Subject: Uncrewed boat for ocean survey

We map the deep sea floor for cable and energy clients. Crewed ships cost us too much on the long passages, so we want an uncrewed survey vessel of the 16 m class that crosses an ocean alone. You would build each boat to order for one client, about four a year. We aim at €1.4 million a boat, without sonars and towed vehicle.

It must cover 3,000 nautical miles at an economical speed and stay out for 25 days on one filling. To dodge weather it needs 12 knots. If a sea rolls it over, it must come upright by itself. If its computers fail, propulsion must stop.

We supply two sonar arrays. The receiver is 1,700 x 340 x 100 mm and 110 kg, and lies across the boat. The transmitter is 2,600 x 340 x 120 mm and 215 kg, and lies lengthwise. Both look straight down from clean water, at least 2 m below the surface. The aerials need open sky, at least 3 m above the sea.

The boat also carries a towed vehicle, 340 mm across and 300 kg, on a 12 mm armoured cable that may not bend tighter than 125 mm radius. It must launch and recover this vehicle with nobody aboard.

Inside, we need room for six 19 inch units of 3U, drawing 1.25 kW together. Our chargers and spares are for 96 V, and we want 12 kW of generation on board.

Our harbours allow 2.7 m of draught. The quay crane lifts 9 t, with the boat dry. Between jobs it travels by road on ordinary 13.6 m trailers, no wider than 2.55 m, and may come apart for that.

## Design

**What the sea and the road ask**

Three demands pull against each other. The sonars want to be deep, the aerials high, and the boat must roll upright from any heel. I measure heights from the sonars' faces, z = 0. With 8.0 t dry, 1.8 t of fuel and the 0.3 t vehicle, the boat floats at about 10.1 t.

Arrays under the hull's own bottom, at z 1,690, would lie only 0.6 to 0.8 m down, where a slender bow drives its bubbles. So I hang them in a gondola on a strut. This puts weight where righting needs it, and lets the hull stay narrow, 1.8 m. A catamaran would carry the wide receiver easily, but it is as stable upside down as upright. The receiver goes into a wing across the gondola, 1.9 m over its tips.

The ballast is steel plate: two slabs of 632 kg and a core of 250 kg, 1.5 t at about z 280. Lead would take a third less room, but the gondola has the room, and cut plate needs no mould. Steel beside aluminium in sea water would eat it, so laminate sheets and acetal sleeves part them, and the aluminium and the two slabs have anodes of their own. The core touches no other metal and relies on its zinc and paint.

The mast does two jobs. It lifts the aerials under a laminate cap, and it breathes for the engine room through slots above z 5,550, where deck vents would be swept. Below z 5,450 it is watertight, so when the boat lies over, the mast pushes it back up.

**Keel root**

The worst sideways bending comes in a knock-down to 90 degrees. The keel with its ballast and sonars is about 2,300 kg, centred 1.4 m below its flange: 2,300 x 9.81 x 1.4 = 32 kN m. Two 15 mm cheeks of 6061, 90 mm apart and 520 mm long at the root, with 12 mm doublers, see about 30 MPa at the flange. Just below the doublers, where they are about 375 mm long, they see about 38 before the fairing helps. Of the eighteen M20 bolts, the nine on the loaded side pull over 295 mm: 32 / 0.295 / 9 = 12 kN each. A 15 mm frame stands over the joint. These figures are for bending alone: the weight also lies about 1.8 m aft of the joint's middle, and the twist this gives, shared with the fairing and the rudder's post, is still to be worked out, as is a grounding.

**Skin at four boats a year**

A moulded glass hull would be lighter and fairer, but full-length moulds for hull, deck and stern have to be paid off by a handful of boats. I weld 6 mm 5052 plate over laser-cut frames, which are their own jig. The skin is split into shallow plates, none longer than a 6 m sheet, all formed on one pin die that is reset for each. They are cut with a margin and trimmed on the frames.

For the road, the stern unbolts at x 12,380. Six T-shaped lugs with M20 bolts and eighteen M12 bolts hold it. Mast and keel unbolt too. The rudder has to be drawn as well, which is slow, since its seal sleeve is bonded to the stock.

**Two ways to drive**

A 12 knot dash and a slow crossing differ more than tenfold in power. One diesel would idle for weeks; all-electric drive would need a generator of about 80 kW. So I use both. A bought 110 kW marine diesel with a 1.5:1 gearbox gives 560 N m at 1,870 rpm. At 14 knots I expect 10 kN of thrust, which is 10 x 7.2 = 72 kW, or 65% of the engine's power.

The shaft is 45 mm stainless. At the 700 N m peak the plain shaft sees 39 MPa, and more beside the keyways. With one bearing at the propeller, the free length to the gearbox would be 2.17 m and would whirl near 19 Hz, below the 31 Hz of full speed. A second rubber bearing in the stern tube's mouth cuts it to 1.27 m: 54 Hz on stiff supports, less on rubber. Both bearings are poured into resin once the shaft is in line, so weld distortion does not matter.

For the crossing, an 8 kW motor in a steerable pod gives about 5 knots from 5 kW of input. At 500 rpm and 93% efficiency that is 89 N m, nearly all of its 90 N m continuous rating. Broadside at 5 knots the barrel catches 3.4 kPa x 0.11 m² x 1.2 = 0.45 kN; even at 0.28 m from the axis that is 126 N m, against the 170 that the steering servo gives through its gears. At higher speeds the pod has to stay fore and aft.

The rudder has a fixed post ahead of it, which also ties the gondola's tail to the hull. Above 7 knots the controller limits side force to 10 kN. With the pressure at mid-chord, 0.13 m behind the stock, the blade needs 1.3 kN m. The 50/30 ram pulls 12.6 kN at 100 bar, and its shortest lever, at 35 degrees of helm, is 156 mm: 1.96 kN m.

**Launching with nobody aboard**

An A-frame needs someone to hook and steady the load. I prefer an open stern bay with a ramp that tilts 21.5 degrees, and a sled that runs 1,500 mm down it. The vehicle lies on two acetal strips at 30 degrees to each side, so it slides out by itself if friction stays below tan 21.5° x cos 30° = 0.34. The winch rides on the ramp's nose; on the hull, every tilt would pull cable.

Lifting the winch (165 kg at 3.2 m), the vehicle (300 kg at 1.55 m) and about 130 kg of ramp and sled (1.8 m) takes about 12 kN m. Two 50 mm rams at 50 bar push 19.6 kN on a lever of 898 mm, their worst, at rest: 17.6 kN m. The winch gives 700 N m on a full drum of 266 mm radius, 2.6 kN, against 360 x 9.81 x (0.37 + 0.16 for friction) = 1.9 kN to haul sled and vehicle up the slope. But hung clear of the water in a trough, the vehicle alone pulls 300 x 9.81 = 2.9 kN, plus friction on the trumpet, so the winch needs a higher ratio than 100:1 or a larger motor. The drum's core, the bell mouth and a trumpet at the sled's tail all have a radius of 125 mm. The trumpet flares through 90 degrees, as a cable that hangs plumb leaves the sled's line by 68.5: a flare of 50 would bend it sharply over the rim. The rim reaches 297 mm below the vehicle's axis, so I carry that axis 260 mm above the rails' middle, and the rim passes 13 mm over the ramp's aft beam. At 190 mm it would foul the beam by 57.

**Fuel, power and leads**

Three tanks hold 2,145 L. Pod, computers and fans draw about 7 kW, or 2.5 L/h at 0.35 L/kWh. A 12 kW generator and two 10 kWh batteries feed a 96 V bus. Two 60 A converters make 24 V. Either can carry the rack's 55 A, but blower, dampers and fuel valve bring this to 64 A, so a way to shed a rack unit when one converter fails has to be worked out. A watchdog and a stop button hold in the relays for the drives' contactor and the engine's fuel.

Most power runs to starboard and most signals to port, through sealed transits. The sonar cables rise in a welded conduit to z 2,650, above the waterline, before they are sealed.

**Building and servicing it**

Each section of the hull is welded first; then its bearing seats, for the rudder or the pod, are bored in line. Engine, tanks and electrics go in through three deck hatches, and the steering gear through the bay's floor. The tanks are short enough to come out again through the main hatch. Flush covers and a window in the sole give access to the gondola's anodes.

**Against the brief**

- Length: met, 15.75 m. Road: met, longest section 12.38 m of 13.6, widest 1.9 m of 2.55.
- Dry mass, 9 t: met by estimate at 8.0 t; to be weighed.
- Draught, 2.7 m: 2.25 to 2.45 m expected; to be tested afloat.
- Sonars 2 m down: met by the same estimate, 2.25 m when light; freedom from bubbles to be tested under way.
- Aerials 3 m up: met by estimate, 3.7 m at the deepest waterline; reception through the cap to be tested.
- 12 knots: 14 expected; to be tested.
- 3,000 miles and 25 days: 600 h at 5 knots burns about 1,500 L of 2,145; to be tested.
- Righting from any heel: to be tested by rolling the finished boat.
- Towed vehicle: recovery missed until the sled has its catch, as a plumb cable draws the empty sled forward; rams met in calm water, at their worst place; winch too weak for a vehicle hung clear of the water; launching in a swell to be tested.
- Cable, 125 mm radius: met up to 90 degrees off the sled's line. When the boat lies still the cable hangs plumb, 68.5 degrees off, which leaves 21.5 degrees for pitching in a swell.
- Six rack units, 96 V and 12 kW: met in room and supply, with six places of 3U, 2.9 kW at 24 V and a 12 kW generator on the 96 V bus. How warm 1.3 kW makes the closed rack room has to be worked out.
- Stop on computer failure: provided; to be tested.
- €1.4 million: not shown; parts and hours have to be costed before an order. Welded plate, steel ballast and a stock diesel serve it; the formed skins are the dear part.

Besides the winch, four weak spots stay open. The main propeller will cavitate somewhat at full power, so its blade area and pitch must be settled before it is cast. The pod has almost no torque in hand at 5 knots; a propeller of finer pitch than 750 mm, turning faster, must give it some. Fouling could hold the vehicle on its strips, or the sled in its rails, where it slides only below a friction of tan 21.5° = 0.39. So rollers must carry both, with a catch that frees the vehicle only once the sled is on its aft stops, and holds the sled there until the vehicle is back on it. Without it the vehicle could roll off first; and on recovery a plumb cable would draw the empty sled forward, as its own 60 kg pulls only 0.22 kN down the slope, which a cable tension of 0.22 / (1 - cos 68.5°) = 0.35 kN overcomes. How the catch feels the sled and the vehicle, and still works when it is fouled, has to be worked out. The ramp's pivot welds on the 10 mm floor are estimated at 66 MPa in a rolling sea, where welded 5052 yields at about 80. That is too close for a load that returns with every roll: girders under the floor must carry it from the pivots to the transom and the last frame, and their size and the welds' fatigue life have to be worked out.

The girders, the stronger winch and the rollers with their catch are not yet in the model that follows. The girders hold up the release of the stern section, the others that of the ramp with its winch and sled.

design.py (build123d, millimetres) builds the pieces and their assembly, and ends with product, the parts list, where each made piece names the folder of its shop programs. Its other words: bodies: what moves as one, the first standing still; joins: how the copies of a body hold; joints: a tree, each at 0 in the pose drawn; after: joints that move first; stops: copies that meet at the end of a range; loops: pins that close a linkage; couples: gears, screws, belts and cables; cables: drawn only; order: each copy with the way it comes from, and how far; show: about six seconds of the product at work; slack: loose by nature, but captive; yearly: how many are made in a year; spec: the ratings, loads, sizes and flows of such a product; drives: what moves each axis; tools: tool points with their payload; balances: it walks, flies, swims or balances. Part 1 of 7:

FILE: design.py
"""Uncrewed ocean survey vessel, 16 m. x runs aft from the stem, port is -y, z = 0 is the gondola's underside."""

import functools
import math

from build123d import *


# ---------------------------------------------------------------- lines
LENGTH = 15750
WIDEST = 2550  # height of the widest line, where the hull's and the deck's plates meet
# The skins are shallow plates, none longer than a 6 m sheet. One pin die, reset for each, forms them all; each is cut with a margin, and is scribed and trimmed on the frames.
SKIN = 6
FIT = 0.15  # root gap of a weld, once the plate is trimmed and dogged down
BORING = 0.5  # stock a side in the seats that are bored after welding
STEM = 30  # depth of the stem bars
JOINT = 12380  # the stern section unbolts here
# x, half beam, keel height, fullness of the bilge, crown height, fullness of the deck, rake of the crown
HULL = [(STEM, 20, 1935, 1.00, 3165, 1.00, 335), (560, 105, 1800, 0.80, 3350, 0.80, 240), (1280, 220, 1735, 0.68, 3515, 0.68, 110),
        (2300, 350, 1700, 0.62, 3652, 0.62, 0), (3400, 485, 1690, 0.60, 3755, 0.62, 0), (4500, 595, 1690, 0.60, 3830, 0.64, 0),
        (5500, 690, 1695, 0.60, 3880, 0.68, 0), (6500, 770, 1700, 0.61, 3910, 0.74, 0), (7800, 845, 1705, 0.63, 3885, 0.81, 0),
        (9000, 880, 1730, 0.66, 3815, 0.85, 0), (10300, 900, 1795, 0.69, 3740, 0.88, 0), (11500, 900, 1885, 0.72, 3665, 0.90, 0),
        (12600, 885, 1985, 0.75, 3580, 0.92, 0), (13700, 852, 2095, 0.77, 3480, 0.94, 0), (14700, 805, 2225, 0.79, 3370, 0.96, 0),
        (LENGTH, 735, 2415, 0.80, 3240, 0.98, 0)]
UP, DOWN = 1, -1
FORE_HATCH = ((3690, 185), (6400, 490))  # x and half width of each end
MAIN_HATCH = ((6400, 560), (8750, 633))  # carries the mast
ENGINE_HATCH = (MAIN_HATCH[1], (10240, 680))
HATCHES = (FORE_HATCH, MAIN_HATCH, ENGINE_HATCH)
HATCH_GAP, LEDGE, LEDGE_LAP = 3, 12, 45
GASKET, SEATED, GASKET_WIDE = 3, 2.5, 25  # flat rubber: free and squeezed thickness, and width
SQUEEZE = (GASKET - SEATED) / 2  # into each face
HATCH_GASKET, HATCH_SEATED = 6, 4.5  # the deck hatches' soft rubber, free and squeezed
HATCH_THICK = {FORE_HATCH: SKIN, MAIN_HATCH: 12, ENGINE_HATCH: SKIN}
HATCH_UNDER = SKIN + FIT - HATCH_SEATED  # how far a hatch's underside lies below the deck
BAY_HEAD, BAY_HALF, BAY_END_HALF, BAY_CORNER, BAY_WALL = 10860, 720, 660, 350, 5
FLOOR_TOP, FLOOR = 2630, 10  # the bay's floor

# Streamlined bodies: rows of (place along the span, nose, tail, half thickness); place of the crest; half width of the tail edge; wall
MAST_FOOT, MAST_TOP = 3950, 6140
MAST = ([(MAST_FOOT, 6550, 8650, 380), (MAST_TOP, 6550, 8380, 340)], 0.45, 16, 4)
KEEL_ROOT, KEEL_FOOT = 1660, 620
STRUT = ([(KEEL_FOOT, 6645, 7650, 85), (950, 6524, 7518, 85), (1250, 6413, 7398, 85), (1450, 6340, 7342, 85), (KEEL_ROOT, 6262, 7325, 85)], 0.35, 6, 5)
RUDDER_X, BLADE_FOOT, BLADE_TOP = 12280, 125, 1905
BLADE = ([(BLADE_FOOT, -53, 160, 53), (460, -53, 228, 53), (830, -53, 305, 53), (1340, -53, 365, 53), (BLADE_TOP, -53, 390, 53)], None, 3, 4)
WING_HALF, WING_Z = 945, 95
WING = ([(-WING_HALF, 6810, 8160, WING_Z), (WING_HALF, 6810, 8160, WING_Z)], 0.35, 3, 5)
# Gondola: x at mid height, half width, bottom, top, fullness, rake
GONDOLA = [(6638, 14, 150, 535, 0.60, 0.28), (6648, 50, 110, 570, 0.62, 0.28), (6675, 98, 60, 597, 0.65, 0.27), (6730, 152, 0, 613, 0.68, 0.25),
           (6830, 205, -50, 619, 0.72, 0.21), (7000, 250, -85, 619, 0.76, 0.14), (7300, 275, -100, 619, 0.78, 0.05), (7650, 280, -115, 605, 0.78, 0),
           (8000, 278, -135, 545, 0.78, 0), (8400, 272, -160, 465, 0.78, 0), (8800, 266, -180, 385, 0.78, 0), (9200, 262, -190, 335, 0.78, 0),
           (9800, 258, -190, 310, 0.78, 0), (10400, 250, -185, 295, 0.78, 0), (11000, 230, -165, 262, 0.78, 0), (11500, 190, -135, 212, 0.78, 0),
           (11850, 145, -100, 150, 0.78, 0), (12100, 118, -75, 115, 0.78, 0), (12280, 98, -60, 100, 0.78, 0), (12390, 68, -42, 78, 0.74, 0),
           (12440, 40, -25, 58, 0.70, 0), (12460, 16, -10, 42, 0.66, 0)]
GONDOLA_WALL, SOLE, SOLE_NOSE = 5, 12, 7800


@functools.cache
def row_slopes(*rows):
    rates = [[(v - u) / (b[0] - a[0]) for u, v in zip(a, b)] for a, b in zip(rows, rows[1:])]
    return [rates[0], *([2 * p * q / (p + q) if p * q > 0 else 0 for p, q in zip(a, b)] for a, b in zip(rates, rates[1:])), rates[-1]]


def fair(rows, x):
    """The row at x, on smooth curves that pass through the rows and never overshoot them."""
    slopes = row_slopes(*rows)
    k = min(max(sum(row[0] <= x for row in rows) - 1, 0), len(rows) - 2)
    h = rows[k + 1][0] - rows[k][0]
    t = (x - rows[k][0]) / h
    return [(1 + 2 * t) * (1 - t) ** 2 * a + t * (1 - t) ** 2 * h * p + t * t * (3 - 2 * t) * b + t * t * (t - 1) * h * q
            for a, b, p, q in zip(rows[k], rows[k + 1], slopes[k], slopes[k + 1])]


def steps(a, b, count):
    return [a + (b - a) * k / (count - 1) for k in range(count)]


def on_curve(poles, axis, value):
    """The other coordinate of a cubic curve where coordinate `axis` has that value."""
    at = lambda t, i: (1 - t) ** 3 * poles[0][i] + 3 * t * (1 - t) * ((1 - t) * poles[1][i] + t * poles[2][i]) + t ** 3 * poles[3][i]
    low, high, rising = 0.0, 1.0, poles[3][axis] > poles[0][axis]
    for _ in range(40):
        t = (low + high) / 2
        low, high = (t, high) if (at(t, axis) < value) == rising else (low, t)
    return at(t, 1 - axis)


def quarter(half, height, full):
    """Poles of a quarter section, from its widest point to its crown; fullness 0.55 is an ellipse."""
    return [(half, 0), (half, full * height), (full * half, height), (0, height)]


def arch(poles, place, inner=None):
    """A section of two mirrored quarters, laid in space by place(across, up): solid, or a wall down to the `inner` quarters."""
    bow = lambda p: [Edge.make_bezier(*(place(a, u) for a, u in p)), Edge.make_bezier(*(place(-a, u) for a, u in p[::-1]))]
    rim = lambda a, b: Edge.make_line(place(a, 0), place(b, 0))
    half = poles[0][0]
    if inner:
        return Wire([*bow(poles), rim(-half, -inner[0][0]), *bow([(-a, u) for a, u in inner]), rim(inner[0][0], half)])
    return Wire([*bow(poles), rim(-half, half)])


@functools.cache
def station(x, side, inset=0):
    """Half beam, height, fullness and rake of the deck (UP) or hull (DOWN) at x, inset under its outside."""
    pick = lambda r: (r[1], r[4] - WIDEST, r[5], r[6] / (r[4] - WIDEST)) if side == UP else (r[1], WIDEST - r[2], r[3], 0)
    (half, height, full, rake), ahead = pick(fair(HULL, x)), pick(fair(HULL, x + 1))
    return half - inset * math.hypot(1, ahead[0] - half), height - inset * math.hypot(1, ahead[1] - height), full, rake


def skin_z(x, y, side, inset=0):
    """Height of the deck or hull over a point of the plan."""
    rise, foot = 0, x
    for _ in range(12 if station(x, side)[3] else 1):
        foot = x - rise * station(foot, side)[3]
        rise = on_curve(quarter(*station(foot, side, inset)[:3]), 0, abs(y))
    return WIDEST + side * rise


def skin_y(x, z, inset=0):
    """Half breadth at a point of the side view."""
    side, rise, foot = UP if z > WIDEST else DOWN, abs(z - WIDEST), x
    for _ in range(12 if station(x, side)[3] else 0):
        foot = x - rise * station(foot, side)[3]
    return on_curve(quarter(*station(foot, side, inset)[:3]), 1, rise)


def on_skin(x, y, side, inset=0):
    """The plane that touches the deck or hull over a point of the plan; its normal points out."""
    slope = [(skin_z(x + a, y + b, side, inset) - skin_z(x - a, y - b, side, inset)) / 2 for a, b in ((1, 0), (0, 1))]
    return Plane((x, y, skin_z(x, y, side, inset)), x_dir=(1, 0, slope[0]), z_dir=(-side * slope[0], -side * slope[1], side))


def on_side(x, z, hand=-1):
    """The plane that touches the port (-1) or starboard side at a point of the side view; its normal points out."""
    slope = [(skin_y(x + a, z + b) - skin_y(x - a, z - b)) / 2 for a, b in ((1, 0), (0, 1))]
    return Plane((x, hand * skin_y(x, z), z), x_dir=(1, hand * slope[0], 0), z_dir=(-slope[0], hand, -slope[1]))


def loft_stations(start, end):
    return [start + (end - start) * (t if start > STEM else t ** 1.1) for t in steps(0, 1, 6 + int((end - start) / 330))]


@functools.cache
def shell(side, start, end, inset=0, wall=SKIN):
    """A length of the deck or hull, inset under its outside; with wall=None it is solid."""
    sections = []
    for x in loft_stations(start, end):
        rake = station(x, side)[3]
        sections.append(arch(quarter(*station(x, side, inset)[:3]), lambda a, u: (x + rake * u, a, WIDEST + side * u),
                             wall and quarter(*station(x, side, inset + wall)[:3])))
    return Solid.make_loft(sections)


def foil(shape, at, inset=0):
    """Poles of the nose and tail curves of a streamlined body's half section."""
    rows, crest, edge, _ = shape
    _, nose, tail, half = fair(rows, at)
    top = nose + (crest * (tail - nose) if crest else half)
    run = tail - top
    slope = (0.45 * half - edge) / (0.25 * run)
    wide, sunk = half - inset, inset * math.hypot(1, slope)
    back = max(inset, (sunk - edge + 1) / slope) if inset else 0
    return ([(nose + inset, 0), (nose + inset, 0.55 * wide), (top - 0.55 * (top - nose - inset), wide), (top, wide)],
            [(top, wide), (top + 0.4 * run, wide), (tail - 0.25 * run - back / 2, 0.45 * half - sunk + slope * back / 2), (tail - back, edge + slope * back - sunk)])


def foil_shell(shape, inset=0, hollow=True):
    """The starboard skin of a streamlined body, span along z; or the solid half body, inset under its outside."""
    rows, sections = shape[0], []
    for z in steps(rows[0][0], rows[-1][0], 2 if len(rows) == 2 else 12):
        curve = lambda poles: Edge.make_bezier(*((x, y, z) for x, y in poles))
        lines = lambda *points: [Edge.make_line((*p, z), (*q, z)) for p, q in zip(points, points[1:])]
        (fore, aft), (inner_fore, inner_aft) = foil(shape, z, inset), foil(shape, z, shape[3])
        edges = [curve(fore), curve(aft)]
        if hollow:
            edges += [*lines(aft[-1], (aft[-1][0], 0), (inner_aft[-1][0], 0), inner_aft[-1]), curve(inner_aft[::-1]), curve(inner_fore[::-1]), *lines(inner_fore[0], fore[0])]
        else:
            edges += lines(aft[-1], (aft[-1][0], 0), fore[0])
        sections.append(Wire(edges))
    return Solid.make_loft(sections, ruled=len(rows) == 2)


def foil_face(shape, at, inset=0):
    """A streamlined body's whole section."""
    fore, aft = foil(shape, at, inset)
    curves = [Edge.make_bezier(*((x, hand * y, 0) for x, y in poles)) for hand in (1, -1) for poles in (fore, aft)]
    face = Face(Wire(curves + [Edge.make_line(aft[-1], (aft[-1][0], -aft[-1][1]))]))
    return face if face.normal_at().Z > 0 else -face


@functools.cache
def gondola_body(inset=0, past=0):
    """The starboard half of the gondola, whole below its sole; it reaches `past` beyond the centre plane."""
    sections = []
    for before, (x, half, bottom, top, full, rake), after in zip([GONDOLA[0]] + GONDOLA, GONDOLA, GONDOLA[1:] + [GONDOLA[-1]]):
        lean, mid = math.atan2(after[1] - before[1], after[0] - before[0]), (bottom + top) / 2
        poles = quarter((top - bottom) / 2 - inset, half + past - inset * math.cos(lean), full)
        sections.append(arch(poles, lambda a, u: (x + inset * math.sin(lean) - rake * a, u - past, mid + a)))
    return Solid.make_loft(sections)


def hatch_plan(ends, grow=0):
    """A hatch from above; the corners away from the seams between the hatches are round."""
    (x0, y0), (x1, y1) = ends
    with BuildSketch() as plan:
        Polygon((x0 - grow, -y0 - grow), (x1 + grow, -y1 - grow), (x1 + grow, y1 + grow), (x0 - grow, y0 + grow), align=None)
        corners = [v for v in plan.vertices() if all(abs(v.X - seam) > 200 for seam, _ in MAIN_HATCH)]
        if corners:
            fillet(corners, 80 + grow)
    return plan.sketch


def bay_half(x):
    return BAY_HALF + (BAY_END_HALF - BAY_HALF) * max(x - JOINT, 0) / (LENGTH - JOINT)


def bay_plan(grow=0):
    """The stern bay from above, out to the inner face of its walls."""
    side = [(BAY_HEAD - grow, BAY_HALF + grow), (JOINT, BAY_HALF + grow), (LENGTH + 50, bay_half(LENGTH + 50) + grow)]
    with BuildSketch() as plan:
        Polygon(*[(x, -y) for x, y in side], *side[::-1], align=None)
        fillet(plan.vertices().group_by(Axis.X)[0], BAY_CORNER + grow)
    return plan.sketch


# ---------------------------------------------------------------- features and fasteners
BASE, TOP = (Align.CENTER, Align.CENTER, Align.MIN), (Align.CENTER, Align.CENTER, Align.MAX)
AFT, FORWARD, STARBOARD, PORT, ABOVE, BELOW = (1, 0, 0), (-1, 0, 0), (0, 1, 0), (0, -1, 0), (0, 0, 1), (0, 0, -1)
HANDS = (-1, 1)  # port, starboard
PITCH = {3: 0.5, 6: 1, 8: 1.25, 10: 1.5, 12: 1.75, 14: 2, 16: 2, 20: 2.5}
RUN_OUT = 2  # pitches of core hole under a thread
CLEAR = {3: 3.2, 6: 6.6, 8: 9, 10: 11, 12: 13.5, 14: 15.5, 16: 17.5, 20: 22}
HEXAGON = {6: (10, 4, 5.2), 8: (13, 5.3, 6.8), 10: (16, 6.4, 8.4), 12: (18, 7.5, 10.8), 14: (21, 8.8, 12.8), 16: (24, 10, 14.8), 20: (30, 12.5, 18)}  # flats, head, nut
SOCKET = {3: (5.5, 2.5), 6: (10, 5), 8: (13, 6), 10: (16, 8), 12: (18, 10), 16: (24, 14), 20: (30, 17)}  # head, key
FLAT_HEAD = {6: (13.44, 4), 8: (17.92, 5), 20: (40.32, 12)}  # head, key


def spot(x, y, z, up=ABOVE):
    return Plane((x, y, z), z_dir=up).location


def sunk(places, depth):
    return [at * Pos(0, 0, -depth) for at in places]


def within(frames, places):
    return [frame * at for frame in frames for at in places]


def grid(across, along, z=0):
    """The corners of a rectangle about the origin."""
    return [Pos(a * across / 2, b * along / 2, z) for a in HANDS for b in HANDS]


def ring(d, count, z=0, start=45):
    return [Rot(0, 0, start + 360 * k / count) * Pos(d / 2, 0, z) for k in range(count)]


def drill(places, d, depth, over=0):
    """Holes down from each place, begun `over` above it."""
    with Locations(*sunk(places, -over)):
        Cylinder(d / 2, depth + over, align=TOP, mode=Mode.SUBTRACT)


def tap(places, m, depth, over=0):
    """Blind threads, with their core drilled on."""
    drill(places, m, depth, over)
    drill(places, m - PITCH[m], depth + RUN_OUT * PITCH[m])


def countersink(places, m, depth):
    head, bore = FLAT_HEAD[m][0] / 2, CLEAR[m] / 2
    cutter = Solid.revolve(outline([(0, 2), (head + 2, 2), (bore, bore - head), (bore, -depth), (0, -depth)], Plane.XZ).face(), 360, Axis.Z)
    add([at * Rot(0, 0, 40) * cutter for at in places], mode=Mode.SUBTRACT)


def block(x0, x1, y0, y1, z0, z1, radius=0, mode=Mode.ADD):
    """A box between those faces, its upright edges rounded."""
    with BuildSketch(Plane.XY.offset(z0)) as plan:
        with Locations(((x0 + x1) / 2, (y0 + y1) / 2)):
            RectangleRounded(abs(x1 - x0), abs(y1 - y0), radius) if radius else Rectangle(abs(x1 - x0), abs(y1 - y0))
    extrude(plan.sketch, z1 - z0, mode=mode)


def rod(d, start, end, mode=Mode.ADD):
    way = Vector(end) - Vector(start)
    add(Solid.make_cylinder(d / 2, way.length, Plane(start, z_dir=way)), mode=mode)


def window(u0, u1, v0, v1, radius=0, mode=Mode.SUBTRACT):
    with Locations(((u0 + u1) / 2, (v0 + v1) / 2)):
        RectangleRounded(abs(u1 - u0), abs(v1 - v0), radius, mode=mode) if radius else Rectangle(abs(u1 - u0), abs(v1 - v0), mode=mode)


def outline(points, plane=Plane.XY):
    """A face through points (u, v); a third number rounds that corner, or chamfers it if it is negative."""
    area = sum(a[0] * b[1] - b[0] * a[1] for a, b in zip(points, [*points[1:], points[0]]))
    with BuildSketch(plane) as face:
        Polygon(*[p[:2] for p in (points if area > 0 else points[::-1])], align=None)
        for u, v, size in (p for p in points if len(p) > 2):
            corner = face.vertices().sort_by_distance((u, v, 0))[0]
            fillet(corner, size) if size > 0 else chamfer(corner, -size)
    return face.sketch


def turn(profile):
    """Revolves points (radius, z) about z."""
    revolve(outline(profile, Plane.XZ), Axis.Z)


def keyway(at, width, length, depth):
    """A seat for a round-ended key; `at` lies on the shaft, its x along it."""
    with BuildSketch(Plane(at)) as seat:
        SlotOverall(length, width)
    extrude(seat.sketch, -depth, mode=Mode.SUBTRACT)


def make_key(width, height, length):
    """DIN 6885 A, lying on z = 0."""
    with BuildPart() as part:
        with BuildSketch():
            SlotOverall(length - 0.1, width - 0.02)
        extrude(amount=height)
    return part.part


def sleeve(outside, bore, length, edge=0):
    with BuildPart() as part:
        Cylinder(outside / 2, length, align=BASE)
        Cylinder(bore / 2, length, align=BASE, mode=Mode.SUBTRACT)
        if edge:
            chamfer(part.edges().filter_by(GeomType.CIRCLE), edge)
    return part.part


def hexagon(flats, height):
    with BuildSketch() as head:
        RegularPolygon(flats / 2, 6, major_radius=False)
    extrude(head.sketch, height)
    corner, edge = flats / math.sqrt(3), min(flats / 14, height / 3)
    revolve(outline([(0, 0), (flats / 2, 0), (corner + 0.5, edge), (corner + 0.5, height - edge), (flats / 2, height), (0, height)], Plane.XZ), Axis.Z, mode=Mode.INTERSECT)


def key_socket(flats, top, depth):
    with BuildSketch(Plane.XY.offset(top)) as socket:
        RegularPolygon(flats / 2, 6, major_radius=False)
    extrude(socket.sketch, -depth, mode=Mode.SUBTRACT)


@functools.cache
def make_fastener(name):
    """A screw, nut or stud by its standard's name, such as "ISO4762 M8x20"."""
    standard, size = name.split()[:2]
    m, length = (*map(int, size[1:].split("x")), 0)[:2]
    with BuildPart() as part:
        if standard in ("ISO4017", "ISO4032", "ISO7040"):
            hexagon(HEXAGON[m][0], HEXAGON[m][1 if length else 2])
            if standard == "ISO7040":  # the collar of the locking ring
                turn([(0, HEXAGON[m][2]), (0.705 * m, HEXAGON[m][2]), (0.6 * m, 1.2 * m), (0, 1.2 * m)])
        elif standard == "ISO4762":
            turn([(0, 0), (SOCKET[m][0] / 2, 0), (SOCKET[m][0] / 2, m, -m / 10), (0, m)])
            key_socket(SOCKET[m][1], m, 0.55 * m)
        elif standard != "ROD":
            turn([(0, 0), (FLAT_HEAD[m][0] / 2, 0), (m / 2, (m - FLAT_HEAD[m][0]) / 2), (0, (m - FLAT_HEAD[m][0]) / 2)])
        if length:
            turn([(0, 0), (m / 2, 0), (m / 2, -length, -min(0.6, m / 8)), (0, -length)])
        else:
            Cylinder(m / 2, 3 * m, mode=Mode.SUBTRACT)
        if standard == "ISO10642":
            key_socket(FLAT_HEAD[m][1], 0, 0.44 * m)
    return part.part


def cased_unit(length, width, height, feet, m, plugs=(), fins=0, foot=5):
    """A sealed case on a foot flange with holes at `feet`, and sockets on its lid."""
    reach = [max(abs(tuple(at.position)[i]) for at in feet) + 1.6 * m for i in (0, 1)]
    with BuildPart() as unit:
        block(-max(reach[0], length / 2), max(reach[0], length / 2), -max(reach[1], width / 2), max(reach[1], width / 2), 0, foot, 6)
        block(-length / 2, length / 2, -width / 2, width / 2, foot, height, 14)
        chamfer(unit.edges().group_by(Axis.Z)[-1], 4)
        for x in steps(-length / 2 + 30, length / 2 - 30, fins) if fins else ():
            for hand in HANDS:
                block(x - 4, x + 4, hand * (width / 2 - 8), hand * width / 2, foot + 15, height - 15, mode=Mode.SUBTRACT)
        for x, y in plugs:
            rod(30, (x, y, height), (x, y, height + PLUG))
        drill(feet, CLEAR[m], foot)
    return unit.part


PLUG = 20  # how far a cable socket stands out


# ---------------------------------------------------------------- hull, deck and stern section
PLATE, JOINT_FORE, JOINT_AFT = 6, 8, 20  # frames and bulkheads; the two plates of the joint
BULKHEADS = (2310, 3600, 5100, 7250, 10700)
FRAMES = (3000, 4350, 5700, 6250, 6950, 7900, 8550, 9100, 9900, 11450, 11760, 13200, 14070, 14900)
KEEL_FRAME, KEEL_FRAME_THICK = 6700, 15  # a heavy frame over the keel's spar
BUTTS = (STEM, FRAMES[1] + 150, FRAMES[6] + 150, JOINT)  # the skin's plates are butted just behind two frames
LENGTHS, SIDES = ("fore", "middle", "aft"), ("Port", "Starboard")
BOW_FRAMES = (500, 880, 1240, 1600, 1960)
FRAME_DEPTH, FLOORS_TOP, STRINGER_Y, STRINGER_TOP, SIDE_STRINGER = 90, 1990, 290, 1950, 45
LIMBER, LIMBER_Y, CRAWL_Z, CRAWL_WAY = 22, 215, 2640, (460, 860)  # radius and place of the drain holes; height and size of the way into the bow
COLLISION = 10  # the collision bulkhead is thicker, for its cover's screws
FOREPEAK = BULKHEADS[0] + PLATE - COLLISION
BEARER_WIDE, BEARER_TOP = 80, 2030
SHAFT_ANGLE, PROPELLER_AT, STERN_TUBE = 9.5, (11580, 0, 1555), 80
SHAFT_LINE = Pos(PROPELLER_AT) * Rot(0, SHAFT_ANGLE - 90, 0)  # z runs up the shaft from the propeller, x points up
KEEL_PLAN, SEAT_FOOT, SEAT = (6140, 7550, 170), 1700, 50  # ends and half width of the keel's flange and seat
PAD_PLAN, PAD_FOOT, PAD = (11915, 12362, 120), 1918, 50  # the rudder's pad
BRACKET_TAIL, BRACKET_CHORD, BRACKET_THICK, BRACKET_SPREAD = FRAMES[9], 150, 24, 28  # two legs in a vee, each so many degrees off plumb
PALM_PLAN, PALM_FOOT, PALM = (11270, 11490, 190), 1860, 50  # the legs stand on a thick plate that is let into the bottom under a frame
POD_AT, TRUNK = (14020, 0, 1750), 100
POD_FLOOR_TOP, GIRDER_TAIL_TOP = 2290, 2360  # the floor behind the pod's trunk, and the aft end of the girder that backs it
STANDPIPES, STANDPIPE = [Pos(7650, hand * 480, 1788) for hand in HANDS], 60
# Skin fittings with G 2, G 4, G 1/2, G 1 1/4 and G 1 1/2 necks, bedded in sealant: flange, thread, pitch, mouth, flats of the back nut, bore at the hose
FITTINGS = {"Side outlet": (110, 59.61, 2.309, 48, 80, 16), "Generator outlet": (110, 59.61, 2.309, 48, 80, 44), "Exhaust outlet": (180, 113.03, 2.309, 102, 140, 96),
            "Breather": (36, 20.96, 1.814, 15, 32, 9), "Deck vent": (72, 41.91, 2.309, 30, 55, 30), "Fuel filler": (85, 47.8, 2.309, 38, 62, 32)}
OUTLETS = {"Side outlet": [on_side(*place).location for place in ((785, 3090), (4760, 3220), (8460, 3240), (12150, 3150), (7130, 3200, 1), (12150, 3150, 1))],
           "Generator outlet": [on_side(9240, 2790).location], "Exhaust outlet": [on_side(7515, 2900).location],
           "Breather": [on_side(x, z).location for x, z in ((2740, 3295), (4135, 3405))], "Deck vent": [on_skin(2125, 0, UP).location],
           "Fuel filler": [on_side(x, z, 1).location for x, z in ((5615, 3470), (6330, 3500), (7040, 3515))]}
OUTLET_NECK, OUTLET_PLAY, BACK_NUT = 60, 0.8, 12
ANODES = [on_side(x, 2020, hand).location for hand in HANDS for x in (7570, 10030)]
EYE_WIDE, EYE_THICK, EYE_HIGH, EYE_X = 130, 20, 350, 12080
EYE_WEB, EYE_WEB_SPAN, EYE_WEB_FEET = 12, 110, (2700, 3215)  # two webs behind each aft eye: thickness, distance and lower ends
EYE_KNEE = (260, 60)  # depth of the knee behind the fore eye, at the eye and at the first frame
EYE_BLOCK, EYE_BLOCK_SPAN = 40, (3150, 3350)  # stands an aft eye off the liner, for the shackle
EYES = [Location(place, (90, 0, 0)) for place in ((BULKHEADS[0] + PLATE + EYE_WIDE / 2, 0, 3665),  # all lie in the plane of their slings
                                                  *[(EYE_X, hand * (BAY_HALF - EYE_BLOCK - EYE_THICK / 2), 3420) for hand in HANDS])]
LUG_HEAD, LUG_STEM, LUG_DEEP, LUG_PROUD = (50, 220), (200, 85), 70, 6  # length and height of the T's two bars
LUG_CORNER, LUG_THREAD = 12, 40  # round inside corners
LUG_HEIGHTS = (2720, 2360, 2085)
NECK_PLAN, NECK_WALL = (6750, 8250, 300), 6  # the mast's step
BRIDGE = 50  # where a hatch crosses a bulkhead, a ledge of this width carries a gasket across
BRIDGES = {FORE_HATCH: BULKHEADS[2] + BRIDGE / 2, MAIN_HATCH: BULKHEADS[3] + PLATE - BRIDGE / 2}
BRIDGE_SCREWS = {FORE_HATCH: steps(-220, 220, 4), MAIN_HATCH: (-430, 430)}  # under the mast, its neck keeps the hatch stiff
TRANSIT, TRANSIT_WAY, TRANSIT_CIRCLE, SWELL = 150, 26, 88, 2  # seven-way cable transits
SMALL_TRANSIT, SMALL_WAYS = 70, ring(34, 3, 0, 0)  # three-way ones
TRANSIT_LONG, SLEEVE_LONG, SLEEVE_WALL = 40, 50, 5  # each is swollen in a welded sleeve
TRANSIT_HOLE, SMALL_TRANSIT_HOLE = [d + 2 * (SLEEVE_WALL + FIT) for d in (TRANSIT, SMALL_TRANSIT)]
# The sonar cables come up from the keel in a welded conduit, under the tanks and into the rack room, where it is sealed above the waterline
CONDUIT, CONDUIT_BEND, CONDUIT_BUTT, CONDUIT_RISER, CONDUIT_TOP = SMALL_TRANSIT + 2 * SLEEVE_WALL, 160, 6000, 4900, 2650
HIGH_LANE, LOW_LANE, SONAR_LANE, BOW_LANE = (200, 3430), (480, 2490), (0, SEAT_FOOT + SEAT + CONDUIT_BEND), (0, 3220)  # y and z where cables pass the bulkheads
FLOOR_TRANSITS = ((11050, 560), (12900, 0))
FLOOR_HATCHES = [Pos(x, 0, FLOOR_TOP) for x in (12055, 13880)]
STEERING_HATCH, MANHOLE, COVER, COVER_PITCH = (500, 1160), (340, 740), 6, 130  # the two openings; their covers' thickness and screw pitch
BOW_MANHOLE = Plane((FOREPEAK + COLLISION, 0, CRAWL_Z), x_dir=STARBOARD, z_dir=AFT).location
JOINT_FLANGE = 55  # the joint's plates stand this far into the bay, where a spanner reaches their bolts
JOINT_BOLTS = [spot(JOINT - JOINT_FORE, hand * y, z, FORWARD) for hand in HANDS
               for y, z in ((150, 2060), (400, 2110), (620, 2230), (250, 2560), (670, 2500), *[(BAY_HALF - JOINT_FLANGE / 2, z) for z in steps(2800, 3400, 4)])]


def cover_holes(opening):
    """Through the middle of a cover's seal."""
    a, b = (size / 2 + GASKET_WIDE for size in opening)
    row = lambda half: steps(-half, half, round(2 * half / COVER_PITCH) + 1)
    return [Pos(hand * a, y, 0) for hand in HANDS for y in row(b)] + [Pos(x, hand * b, 0) for hand in HANDS for x in row(a)[1:-1]]


def lug_place(z, hand):
    """On the stern section's side, against the joint; x aft, z out of the hull."""
    touch = on_side(JOINT + JOINT_AFT, z, hand)
    return Plane(touch.origin, x_dir=AFT, z_dir=(0, touch.z_dir.Y, touch.z_dir.Z)).location


LUGS = [lug_place(z, hand) for z in LUG_HEIGHTS for hand in HANDS]
LUG_HOLE = spot(0, 0, -42, FORWARD)
LUG_BOLTS = sunk(within(LUGS, [LUG_HOLE]), -JOINT_FORE - JOINT_AFT)


SCREW_PITCH = 180


def hatch_half(x):
    """Half width of the hatch at x; 0 where there is none."""
    return max([y0 + (y1 - y0) * (x - x0) / (x1 - x0) for (x0, y0), (x1, y1) in HATCHES if x0 < x < x1], default=0)


def hatch_screws(ends):
    """Flush screws round a hatch, through the middle of its gasket."""
    (x0, y0), (x1, y1), edge = *ends, LEDGE_LAP / 2
    sides = [(x, hand * (hatch_half(x) - edge)) for x in steps(x0 + 120, x1 - 120, round((x1 - x0) / SCREW_PITCH)) for hand in HANDS]
    across = [(x, y) for x, half in ((x0 + edge, y0), (x1 - edge, y1)) for y in steps(120 - half, half - 120, 2 * round(half / SCREW_PITCH))]
    bridge = [(BRIDGES[ends], y) for y in BRIDGE_SCREWS.get(ends, ())]
    return [on_skin(x, y, UP, HATCH_UNDER - HATCH_THICK[ends]).location for x, y in sides + across + bridge]


HATCH_SCREWS, MAIN_HATCH_SCREWS = hatch_screws(FORE_HATCH) + hatch_screws(ENGINE_HATCH), hatch_screws(MAIN_HATCH)


def stadium(plan, grow=0):
    """A plate from above, with round ends."""
    x0, x1, half = plan
    with BuildSketch() as shape:
        with Locations(((x0 + x1) / 2, 0)):
            SlotOverall(x1 - x0 + 2 * grow, 2 * (half + grow))
    return shape.sketch


def bracket_section():
    nose, half = BRACKET_TAIL - BRACKET_CHORD, BRACKET_THICK / 2
    side = [(nose, 4, 3), (nose + 40, half, 60), (nose + 80, half, 60), (BRACKET_TAIL, 4)]
    return outline([(p[0], -p[1], *p[2:]) for p in side] + side[::-1])


def palm_plan(grow=0):
    x0, x1, half = PALM_PLAN
    with BuildSketch() as plan:
        window(x0 - grow, x1 + grow, -half - grow, half + grow, 40 + grow, Mode.ADD)
    return plan.sketch


def bridge_strip(ends, width):
    """Across the boat, over the bulkhead that this hatch crosses."""
    with BuildSketch() as strip:
        with Locations((BRIDGES[ends], 0)):
            Rectangle(width, 2000)
    return strip.sketch


def hatch_window(ends, lap, bridge):
    """What lies `lap` inside a hatch's edge, parted by its bridge."""
    plan = hatch_plan(ends, -lap)
    return plan - bridge_strip(ends, bridge) if ends in BRIDGES else plan


def neck_windows(grow):
    """The mast's neck opens into the tank room and into the engine room; a bridge parts the two."""
    return stadium(NECK_PLAN, grow) - bridge_strip(MAIN_HATCH, BRIDGE)


def stern_tube_window():
    """From below: where the tube's back leaves the outside of the skin, and its belly the inside."""
    def edge(angle, inset):
        line = lambda z: (SHAFT_LINE * Rot(0, 0, angle) * Pos(STERN_TUBE / 2 + FIT, 0, z)).position
        z = 1400
        for _ in range(12):
            z += 4 * (skin_z(line(z).X, line(z).Y, DOWN, inset) - line(z).Z)
        return line(z).X, line(z).Y

    with BuildSketch() as opening:
        with BuildLine():
            aft, fore = Spline(*[edge(a, 0) for a in steps(-90, 90, 13)]), Spline(*[edge(a, SKIN) for a in steps(90, 270, 13)])
            Line(aft @ 1, fore @ 0)
            Line(fore @ 1, aft @ 0)
        make_face()
    return opening.sketch


def hull_windows():
    """Openings in the bottom, from below."""
    with BuildSketch() as windows:
        add([stadium(KEEL_PLAN, FIT), stadium(PAD_PLAN, FIT), palm_plan(FIT), stern_tube_window()])
        with Locations(*[(at.position.X, at.position.Y) for at in STANDPIPES]):
            Circle(STANDPIPE / 2 + FIT)
    return windows.sketch


def hatch_opening(grow=0):
    return hatch_plan(FORE_HATCH, HATCH_GAP + grow) + hatch_plan((MAIN_HATCH[0], ENGINE_HATCH[1]), HATCH_GAP + grow)


def eye_slot():
    with BuildSketch() as slot:
        with Locations((EYES[0].position.X, 0)):
            Rectangle(EYE_WIDE + 2 * FIT, EYE_THICK + 2 * FIT)
    return slot.sketch


def lug_window(z, below=False):
    """The notch for a seam lug, cut square to the centre plane or, under the bilge, from below."""
    at = lug_place(z, 1)
    depth_at = (lambda x, p, inset: p.Z - skin_z(x, p.Y, DOWN, inset)) if below else (lambda x, p, inset: skin_y(x, p.Z, inset) - p.Y)
    with BuildSketch(Plane.XY if below else Plane.XZ) as notch:
        for length, height in (LUG_HEAD, LUG_STEM):
            edge = [(at * Pos(0, way * height / 2, depth)).position for way in HANDS for depth in steps(-40, 5, 451)]
            across = [p.Y if below else p.Z for p in edge for x in (p.X, p.X + length) if -0.1 < depth_at(x, p, 0) and depth_at(x, p, SKIN) < 0.1]
            window(JOINT - 5, JOINT + JOINT_AFT + length + FIT, min(across) - FIT, max(across) + FIT, mode=Mode.ADD)
        fillet(notch.vertices().group_by(Axis.X)[1].sort_by(Axis.Y)[1:3], LUG_CORNER + 1)
    return notch.sketch


def skin_plate(half, length, hand, holes=()):
    """One length of a starboard half, or its mirror image."""
    k = LENGTHS.index(length)
    with BuildPart() as plate:
        add(half if hand > 0 else half.mirror(Plane.XZ))
        for x, keep in ((BUTTS[k], Keep.TOP), (BUTTS[k + 1], Keep.BOTTOM)):
            if STEM < x < JOINT:
                split(bisect_by=Plane.YZ.offset(x), keep=keep)
        for at, d in holes:
            drill([at], d, 30, 5)
    return plate.part


@functools.cache
def hull_half():
    with BuildPart() as hull:
        add(shell(DOWN, STEM, JOINT))
        extrude(hull_windows(), WIDEST, mode=Mode.SUBTRACT)
        block(0, LENGTH, -1000, 0, 0, MAST_FOOT, mode=Mode.SUBTRACT)
    return hull.part


def make_hull_plate(length, hand):
    return skin_plate(hull_half(), length, hand)


@functools.cache
def deck_half():
    with BuildPart() as deck:
        add(shell(UP, STEM, JOINT))
        extrude(hatch_opening() + bay_plan(BAY_WALL + FIT) + eye_slot(), MAST_FOOT + 100, mode=Mode.SUBTRACT)
        drill([Pos(OUTLETS["Deck vent"][0].position.X, 0, MAST_FOOT)], FITTINGS["Deck vent"][1] + 3, MAST_FOOT)
        block(0, LENGTH, -1000, 0, 0, MAST_FOOT, mode=Mode.SUBTRACT)
    return deck.part


def outlet_holes(length, hand):
    fore, aft = BUTTS[LENGTHS.index(length):][:2]
    return [(at, FITTINGS[name][1] + OUTLET_PLAY) for name, places in OUTLETS.items() for at in places if hand * at.position.Y > 1 and fore < at.position.X < aft]


def make_deck_plate(length, hand):
    return skin_plate(deck_half(), length, hand, outlet_holes(length, hand))


@functools.cache
def make_starboard_stern_hull():
    with BuildPart() as hull:
        add(shell(DOWN, JOINT, LENGTH))
        drill([Pos(POD_AT[0], 0, WIDEST)], TRUNK + 2 * FIT, 1000)
        block(JOINT - 50, LENGTH + 50, -1000, 0, 0, MAST_FOOT, mode=Mode.SUBTRACT)
        extrude(lug_window(LUG_HEIGHTS[1]), 1000, both=True, mode=Mode.SUBTRACT)
        extrude(lug_window(LUG_HEIGHTS[2], below=True), LUG_HEIGHTS[1], mode=Mode.SUBTRACT)
    return hull.part


def make_port_stern_hull():
    return mirror(make_starboard_stern_hull(), Plane.XZ)


@functools.cache
def make_starboard_quarter():
    with BuildPart() as side:
        add(shell(UP, JOINT, LENGTH))
        extrude(bay_plan(BAY_WALL + FIT), MAST_FOOT, mode=Mode.SUBTRACT)
        block(JOINT - 50, LENGTH + 50, -1000, 0, 0, MAST_FOOT, mode=Mode.SUBTRACT)
        extrude(lug_window(LUG_HEIGHTS[0]), 1000, both=True, mode=Mode.SUBTRACT)
    return side.part


def make_port_quarter():
    return mirror(make_starboard_quarter(), Plane.XZ)


def hatch_span(ends):
    return ends[0][0] - 140, ends[1][0] + 140


def hatch(ends, hole=None):
    with BuildPart() as cover:
        add(shell(UP, *hatch_span(ends), HATCH_UNDER - HATCH_THICK[ends], HATCH_THICK[ends]))
        extrude(hatch_plan(ends, -HATCH_GAP / 2), MAST_FOOT + 100, mode=Mode.INTERSECT)
        if hole:
            extrude(hole, MAST_FOOT + 100, mode=Mode.SUBTRACT)
        countersink(hatch_screws(ends), 8, HATCH_THICK[ends] + 3)
    return cover.part


def make_fore_hatch():
    return hatch(FORE_HATCH)


def make_main_hatch():
    return hatch(MAIN_HATCH, neck_windows(FIT))


def make_engine_hatch():
    return hatch(ENGINE_HATCH)


def make_hatch_gasket(ends):
    with BuildPart() as gasket:
        add(shell(UP, *hatch_span(ends), HATCH_UNDER - (HATCH_GASKET - HATCH_SEATED) / 2, HATCH_GASKET))
        extrude(hatch_plan(ends, -GASKET_WIDE / 2) - hatch_window(ends, 1.5 * GASKET_WIDE, BRIDGE), MAST_FOOT + 100, mode=Mode.INTERSECT)
        drill(hatch_screws(ends), CLEAR[8], HATCH_THICK[ends] + 2 * HATCH_GASKET)
    return gasket.part


MAST_WEBS, HATCH_BEAM, HATCH_BEAM_FOOT = (7100, 7300, 7700), 10, 3620  # places of the mast's webs and the beams under them; a beam's thickness and lower edge


def hatch_beam(x):
    """Takes the mast's side load from the neck out to the hatch's edges."""
    x -= HATCH_BEAM / 2
    half = hatch_half(x) - LEDGE_LAP - 4
    with BuildPart() as beam_:
        with BuildSketch(Plane.YZ.offset(x)):
            add(hull_section(x, HATCH_BEAM, HATCH_UNDER - FIT / 3))
            window(-half, half, HATCH_BEAM_FOOT, MAST_TOP, mode=Mode.INTERSECT)
            window(-NECK_PLAN[2] - FIT, NECK_PLAN[2] + FIT, NECK_FOOT, MAST_TOP)
        extrude(amount=HATCH_BEAM)
    return beam_.part


def make_fore_hatch_beam():
    return hatch_beam(MAST_WEBS[0])


def make_middle_hatch_beam():
    return hatch_beam(MAST_WEBS[1])


def make_aft_hatch_beam():
    return hatch_beam(MAST_WEBS[2])


LEDGE_SPAN = (FORE_HATCH[0][0] - 100, ENGINE_HATCH[1][0] + 100)
LEDGE_BUTT, LEDGE_LENGTHS = 6800, ("fore", "aft")


def ledge_plan():
    return hatch_opening(LEDGE_LAP) - [hatch_window(ends, LEDGE_LAP, BRIDGE) for ends in HATCHES]


@functools.cache
def ledge_half_ring():
    with BuildPart() as ledge:
        add(shell(UP, *LEDGE_SPAN, SKIN + FIT, LEDGE))
        extrude(ledge_plan(), MAST_FOOT + 100, mode=Mode.INTERSECT)
        block(0, LENGTH, -1000, FIT / 2, 0, MAST_FOOT, mode=Mode.SUBTRACT)
    return ledge.part


def make_ledge(length, hand):
    with BuildPart() as ledge:
        add(ledge_half_ring() if hand > 0 else ledge_half_ring().mirror(Plane.XZ))
        split(bisect_by=Plane.YZ.offset(LEDGE_BUTT), keep=Keep.TOP if length == "aft" else Keep.BOTTOM)
        drill(ledge_taps(length, hand), 8, LEDGE + 8, 1)
    return ledge.part


def ledge_taps(length, hand):
    return [at for ends in HATCHES for at in sunk(hatch_screws(ends), HATCH_THICK[ends] + HATCH_SEATED) if hand * at.position.Y > 0 and (at.position.X > LEDGE_BUTT) == (length == "aft")]


STEM_RAKE = math.degrees(math.atan(station(STEM, UP)[3]))
STEM_HEAD = 50  # the mitre that runs the stem into the deck's crown


def stem_section():
    half = HULL[0][1]
    with BuildSketch() as section:
        with Locations((half - STEM, 0)):
            Circle(half)
        window(half - STEM, 20, -half, half, mode=Mode.ADD)
        window(0, 50, -50, 50)
    return section.sketch


def make_cutwater():
    with BuildPart() as bar:
        extrude(stem_section(), station(STEM, DOWN)[1])
    return bar.part


STEM_LONG = round(station(STEM, UP)[1] / math.cos(math.radians(STEM_RAKE)))


def make_stem_bar():
    with BuildPart() as bar:
        extrude(stem_section(), 2 * STEM_LONG, both=True)
        split(bisect_by=Plane.XY.rotated((0, -STEM_RAKE, 0)))
        split(bisect_by=Plane(Pos(0, 0, STEM_LONG) * Rot(0, -STEM_HEAD, 0)), keep=Keep.BOTTOM)
    return bar.part


def hull_section(x, thick, inset=SKIN + FIT):
    """The room inside the skin (y, z) for a plate that stands from x to x + thick."""
    sizes = {side: [min(pair) for pair in zip(station(x, side, inset), station(x + thick, side, inset))] for side in (UP, DOWN)}
    return Face(Wire([Edge.make_bezier(*((hand * a, WIDEST + side * u, 0) for a, u in quarter(*sizes[side][:3])[::order]))
                      for hand, side, order in ((1, UP, 1), (-1, UP, -1), (-1, DOWN, 1), (1, DOWN, -1))]))


def ledge_half(x):
    """How far out the hatches' ledge reaches at x; 0 where there is none."""
    return hatch_half(x) and hatch_half(x) + LEDGE_LAP + 10


def cross_plate(x, thick=PLATE):
    """What every frame and bulkhead starts from: the section, notched for stringers, keel seat, palm, conduit and bay."""
    notch = max(PLATE / 2 + FIT, 0.4 * thick)
    with BuildSketch() as plate:
        add(hull_section(x, thick))
        for hand in HANDS:
            if BULKHEADS[0] < x < JOINT - JOINT_FORE:
                window(hand * (station(x, UP, SKIN + FIT)[0] - SIDE_STRINGER - 1.5), hand * 1000, WIDEST - notch, WIDEST + notch)
            if BULKHEADS[1] < x < BULKHEADS[4]:
                window(hand * (STRINGER_Y - notch), hand * (STRINGER_Y + notch), 0, STRINGER_TOP)
        for (fore, aft, half), top in ((KEEL_PLAN, SEAT_FOOT + SEAT), (PALM_PLAN, PALM_FOOT + PALM)):
            if fore < x < aft:
                window(-half - FIT, half + FIT, 0, top)
        if CONDUIT_RISER < x < FRAMES[3] + PLATE:
            with Locations(SONAR_LANE):
                Circle(CONDUIT / 2 + FIT, mode=Mode.SUBTRACT)
        if x in FRAMES and x > BAY_HEAD:
            window(-bay_half(x) - BAY_WALL - FIT, bay_half(x) + BAY_WALL + FIT, FLOOR_TOP - FLOOR, MAST_FOOT)
        elif BAY_HEAD < x <= JOINT:
            window(JOINT_FLANGE - BAY_HALF, BAY_HALF - JOINT_FLANGE, FLOOR_TOP, MAST_FOOT)
        elif x > BAY_HEAD:
            window(-bay_half(x), bay_half(x), FLOOR_TOP, MAST_FOOT)
    return plate.sketch


def bulkhead(x, thick=PLATE, lanes=(), holes=(), play=0):
    """Watertight; under a hatch its head is welded to the ledge's bridge. With holes for the transits' sleeves at `lanes`, and for bolts."""
    with BuildPart() as part:
        with BuildSketch(Plane.YZ.offset(x)):
            add(cross_plate(x, thick))
            if ledge_half(x):
                half = (hatch_opening(LEDGE_LAP).face() & Edge.make_line((x + thick, 0), (x + thick, 1000))).bounding_box().max.Y + 3 * FIT
                with BuildSketch(mode=Mode.SUBTRACT):
                    window(-half, half, 3000, MAST_TOP, mode=Mode.ADD)
                    add(hull_section(x, thick, SKIN + LEDGE + 2 * FIT), mode=Mode.SUBTRACT)
            if lanes:
                with Locations(*[(hand * y, z) for y, z in lanes for hand in HANDS]):
                    Circle(TRANSIT_HOLE / 2 + play, mode=Mode.SUBTRACT)
        extrude(amount=thick)
        for places, d in holes:
            drill(places, d, JOINT_FORE + JOINT_AFT)
    return part.part

def frame(x, gap=0, thick=PLATE):
    """A ring frame on a deep floor; under a hatch it is open at the top, `gap` to each side at least."""
    bottom, shaft_z = skin_z(x, 0, DOWN, SKIN), PROPELLER_AT[2] + (PROPELLER_AT[0] - x - PLATE / 2) * math.tan(math.radians(SHAFT_ANGLE))
    with BuildPart() as part:
        with BuildSketch(Plane.YZ.offset(x)):
            add(cross_plate(x, thick))
            if x < BAY_HEAD:
                with BuildSketch(mode=Mode.SUBTRACT):
                    add(hull_section(x, PLATE, SKIN + FRAME_DEPTH))
                    window(-1000, 1000, 0, FLOORS_TOP)
            elif x == FRAMES[11]:  # carries the feet of the ramp's rams
                window(-300, 300, bottom + 265, FLOOR_TOP - 60, 40)
                with Locations(*[(hand * LOW_LANE[0], LOW_LANE[1]) for hand in HANDS]):
                    Circle(TRANSIT / 2, mode=Mode.SUBTRACT)
            elif x == FRAMES[12]:  # braces the pod's trunk, and is open over its gears
                window(-bay_half(x) + 100, bay_half(x) - 100, POD_FLOOR_TOP, MAST_FOOT, 40)
            else:
                window(-bay_half(x) + 100, bay_half(x) - 100, min(bottom + 265, 2440), FLOOR_TOP - 60, 40)
            if ledge_half(x):
                window(-max(gap, ledge_half(x)), max(gap, ledge_half(x)), 2900, MAST_TOP)
                window(-gap, gap, FLOORS_TOP, MAST_TOP)
            if x in FRAMES[5:8]:  # room for the engine's sump and gearbox
                window(-230, 230, 1830, FLOORS_TOP + 100, 40)
            if x == FRAMES[8]:
                with Locations((0, shaft_z)):
                    Ellipse(STERN_TUBE / 2 + FIT, STERN_TUBE / 2 + 1.2, mode=Mode.SUBTRACT)
            with Locations(*[(hand * LIMBER_Y, skin_z(x, LIMBER_Y, DOWN, SKIN)) for hand in HANDS]):
                Circle(LIMBER, mode=Mode.SUBTRACT)
        extrude(amount=thick)
    return part.part


def make_bow_frame(number):
    """Five plates carry the bow's flat sides. Where it is too narrow for a welder, the deck is slot-welded to them from outside."""
    across = Plane.YZ.offset(BOW_FRAMES[number - 1])
    halves = [across.to_local_coords((shell(side, STEM, JOINT, SKIN + FIT, None) & Face.make_rect(9000, 9000, across)).face()) for side in (UP, DOWN)]
    with BuildPart() as part:
        with BuildSketch(across) as plate:
            add([half if half.normal_at().Z > 0 else -half for half in halves])
            room = plate.sketch_local.bounding_box()
            with Locations((0, CRAWL_Z)):
                SlotOverall(MANHOLE[1], 2 * max(round(room.max.X) - FRAME_DEPTH, LIMBER), rotation=90, mode=Mode.SUBTRACT)
            with Locations((0, room.min.Y + LIMBER / 2)):
                Circle(LIMBER, mode=Mode.SUBTRACT)
        extrude(amount=PLATE)
    return part.part


def make_collision_bulkhead():
    with BuildPart() as part:
        add(bulkhead(FOREPEAK, COLLISION, holes=[(within([BOW_MANHOLE], cover_holes(MANHOLE)), 8), ([spot(FOREPEAK + COLLISION, *BOW_LANE, AFT)], SMALL_TRANSIT_HOLE)]))
        with BuildSketch(Plane(BOW_MANHOLE)):
            RectangleRounded(*MANHOLE, 50)
        extrude(amount=-COLLISION, mode=Mode.SUBTRACT)
    return part.part


def make_fore_bulkhead():
    """Open for a fitter, and drained to the rack room's pump."""
    with BuildPart() as part:
        add(bulkhead(BULKHEADS[1]))
        with BuildSketch(Plane.YZ.offset(BULKHEADS[1])):
            with Locations((0, CRAWL_Z)):
                RectangleRounded(*CRAWL_WAY, 30)
            with Locations((0, skin_z(BULKHEADS[1], 0, DOWN, SKIN))):
                Circle(LIMBER)
        extrude(amount=PLATE, mode=Mode.SUBTRACT)
    return part.part


def make_tank_bulkhead():
    return bulkhead(BULKHEADS[2], lanes=[HIGH_LANE])


def make_engine_bulkhead():
    return bulkhead(BULKHEADS[3], lanes=[HIGH_LANE])


def make_aft_bulkhead():
    return bulkhead(BULKHEADS[4], lanes=[LOW_LANE])


def make_joint_bulkhead():
    return bulkhead(JOINT - JOINT_FORE, JOINT_FORE, [LOW_LANE], [(JOINT_BOLTS, CLEAR[12]), (LUG_BOLTS, CLEAR[20])], play=2)


def make_stern_bulkhead():
    return bulkhead(JOINT, JOINT_AFT, [LOW_LANE], [(JOINT_BOLTS, 12), (LUG_BOLTS, CLEAR[20])])


def make_transom():
    return bulkhead(LENGTH - PLATE)


def make_frame(number):
    """Frames 1 to 14, from the bow; those beside the tanks and the platform let them in from above."""
    return frame(FRAMES[number - 1], {3: 490, 4: 490, 5: 490, 9: 625}.get(number, 340))


def make_keel_frame():
    return frame(KEEL_FRAME, 490, KEEL_FRAME_THICK)


def make_side_stringer():  # backs the seam between hull and deck
    rim = min((e for e in shell(DOWN, STEM, JOINT).edges() if e.center().Y > 100 and e.bounding_box().min.Z > WIDEST - 1), key=lambda e: (e.length < 1000, e.center().Y))
    edge = [((rim @ t).X, (rim @ t).Y - FIT) for t in steps(0, 1, 160)]
    with BuildPart() as stringer:
        with BuildSketch():
            with BuildLine():
                outer, inner = Spline(*edge), Spline(*[(x, y - SIDE_STRINGER) for x, y in edge])
                Line(outer @ 0, inner @ 0)
                Line(outer @ 1, inner @ 1)
            make_face()
            window(BULKHEADS[0] + PLATE, JOINT - JOINT_FORE, 0, 1000, mode=Mode.INTERSECT)
        extrude(amount=PLATE / 2, both=True)
    return stringer.part


def make_bottom_stringer():
    edge = [(x, skin_z(x, STRINGER_Y + PLATE / 2, DOWN, SKIN + FIT)) for x in steps(BULKHEADS[1] + PLATE, BULKHEADS[4], 49)]
    with BuildPart() as stringer:
        with BuildSketch(Plane.XZ):
            with BuildLine():
                Spline(*edge)
                Polyline(edge[-1], (edge[-1][0], STRINGER_TOP), (edge[0][0], STRINGER_TOP), edge[0])
            make_face()
            with Locations(*[(x - 100, skin_z(x - 100, STRINGER_Y, DOWN, SKIN)) for x in (*BULKHEADS[2:4], FRAMES[6])]):  # each room drains to its pump
                Circle(LIMBER, mode=Mode.SUBTRACT)
        extrude(amount=PLATE / 2, both=True)
    return stringer.part


def centre_girder(side, fore, aft, heights, thick):
    """A plate on the centre seam of the deck or the hull; its free edge runs straight between the two heights."""
    edge = [(x, skin_z(x, thick / 2, side, SKIN + FIT)) for x in steps(fore, aft, 9)]
    with BuildPart() as girder:
        with BuildSketch(Plane.XZ):
            with BuildLine():
                Spline(*edge)
                Polyline(edge[-1], (aft, heights[1]), (fore, heights[0]), edge[0])
            make_face()
        extrude(amount=thick / 2, both=True)
    return girder.part


def make_pod_girder():  # takes the moment of the pod's thrust from the trunk to the next frame
    return centre_girder(DOWN, FRAMES[12] + PLATE, FRAMES[13], (POD_FLOOR_TOP, GIRDER_TAIL_TOP), PLATE)


def make_eye_knee():  # keeps the slanting sling from prying the fore eye into the deck
    ends = EYES[0].position.X + EYE_WIDE / 2, FRAMES[0]
    return centre_girder(UP, *ends, [round(skin_z(x, 0, UP, SKIN)) - deep for x, deep in zip(ends, EYE_KNEE)], EYE_WEB)


def bay_rim():
    """Places along the back of the bay's liner from port to starboard: the point on the deck's edge, and the way out."""
    back, turn_x, turn_y = BAY_CORNER + BAY_WALL, BAY_HEAD + BAY_CORNER, BAY_HALF - BAY_CORNER
    half = [(BAY_HEAD - BAY_WALL, y, 180) for y in steps(0, turn_y, 5)[1:-1]]
    half += [(turn_x + back * math.cos(math.radians(a)), turn_y + back * math.sin(math.radians(a)), a) for a in steps(180, 90, 7)]
    half += [(x, BAY_HALF + BAY_WALL, 90) for x in steps(turn_x, JOINT, 11)[1:]]
    whole = [(x, -y, -a) for x, y, a in half[::-1]] + [(BAY_HEAD - BAY_WALL, 0, 180)] + half
    return [(Vector(x, y, skin_z(x, y, UP)), Vector(1, 0, 0).rotate(Axis.Z, a)) for x, y, a in whole]


def make_bay_liner():
    rise = Vector(0, 0, 400)
    with BuildPart() as liner:
        extrude(Pos(0, 0, FLOOR_TOP - FLOOR) * (bay_plan(BAY_WALL) - bay_plan()), 1200)
        block(JOINT - JOINT_FORE, LENGTH + 100, -1000, 1000, 0, MAST_TOP, mode=Mode.SUBTRACT)
        add(Solid.make_loft([Wire.make_polygon([p - out * 25, p + out * 20, p + out * 20 + rise, p - out * 25 + rise]) for p, out in bay_rim()]), mode=Mode.SUBTRACT)
    return liner.part


WALL_SPAN = (JOINT + JOINT_AFT + 0.1, LENGTH - PLATE - 0.1)
BAY_TAPER = math.atan2(BAY_HALF - BAY_END_HALF, LENGTH - JOINT)
BAY_WALLS = [Location((WALL_SPAN[0], hand * (bay_half(WALL_SPAN[0]) + BAY_WALL / 2), 0), (0, 0, -hand * math.degrees(BAY_TAPER))) for hand in HANDS]


def make_bay_wall():
    edge = [((x - WALL_SPAN[0]) / math.cos(BAY_TAPER), skin_z(x, bay_half(x) + BAY_WALL, UP)) for x in steps(*WALL_SPAN, 15)]
    with BuildPart() as wall:
        with BuildSketch(Plane.XZ):
            with BuildLine():
                Spline(*edge)
                Polyline(edge[-1], (edge[-1][0], FLOOR_TOP - FLOOR), (0, FLOOR_TOP - FLOOR), edge[0])
            make_face()
        extrude(amount=BAY_WALL / 2, both=True)
    return wall.part


def bay_floor(x0, x1, k, opening):
    with BuildPart() as floor:
        with BuildSketch(Plane.XY.offset(FLOOR_TOP)):
            add(bay_plan(-0.05))
            window(x0, x1, -1000, 1000, mode=Mode.INTERSECT)
            with Locations((FLOOR_HATCHES[k].position.X, 0)):
                RectangleRounded(*opening, 50, mode=Mode.SUBTRACT)
            with Locations(FLOOR_TRANSITS[k]):
                Circle(TRANSIT_HOLE / 2, mode=Mode.SUBTRACT)
        extrude(amount=-FLOOR)
        drill(within([FLOOR_HATCHES[k]], cover_holes(opening)), 8, FLOOR)
    return floor.part


def make_fore_floor():
    return bay_floor(BAY_HEAD - 10, JOINT - JOINT_FORE, 0, STEERING_HATCH)


def make_aft_floor():
    with BuildPart() as floor:
        add(bay_floor(JOINT + JOINT_AFT, LENGTH - PLATE, 1, MANHOLE))
        drill(BUFFERS, 10, FLOOR)
    return floor.part


def flat_cover(opening):
    with BuildPart() as cover:
        with BuildSketch():
            RectangleRounded(opening[0] + 90, opening[1] + 90, 25)
        extrude(amount=COVER)
        drill(sunk(cover_holes(opening), -COVER), CLEAR[8], COVER)
    return cover.part


def make_floor_cover():  # also closes the collision bulkhead
    return flat_cover(MANHOLE)


def make_steering_cover():
    return flat_cover(STEERING_HATCH)
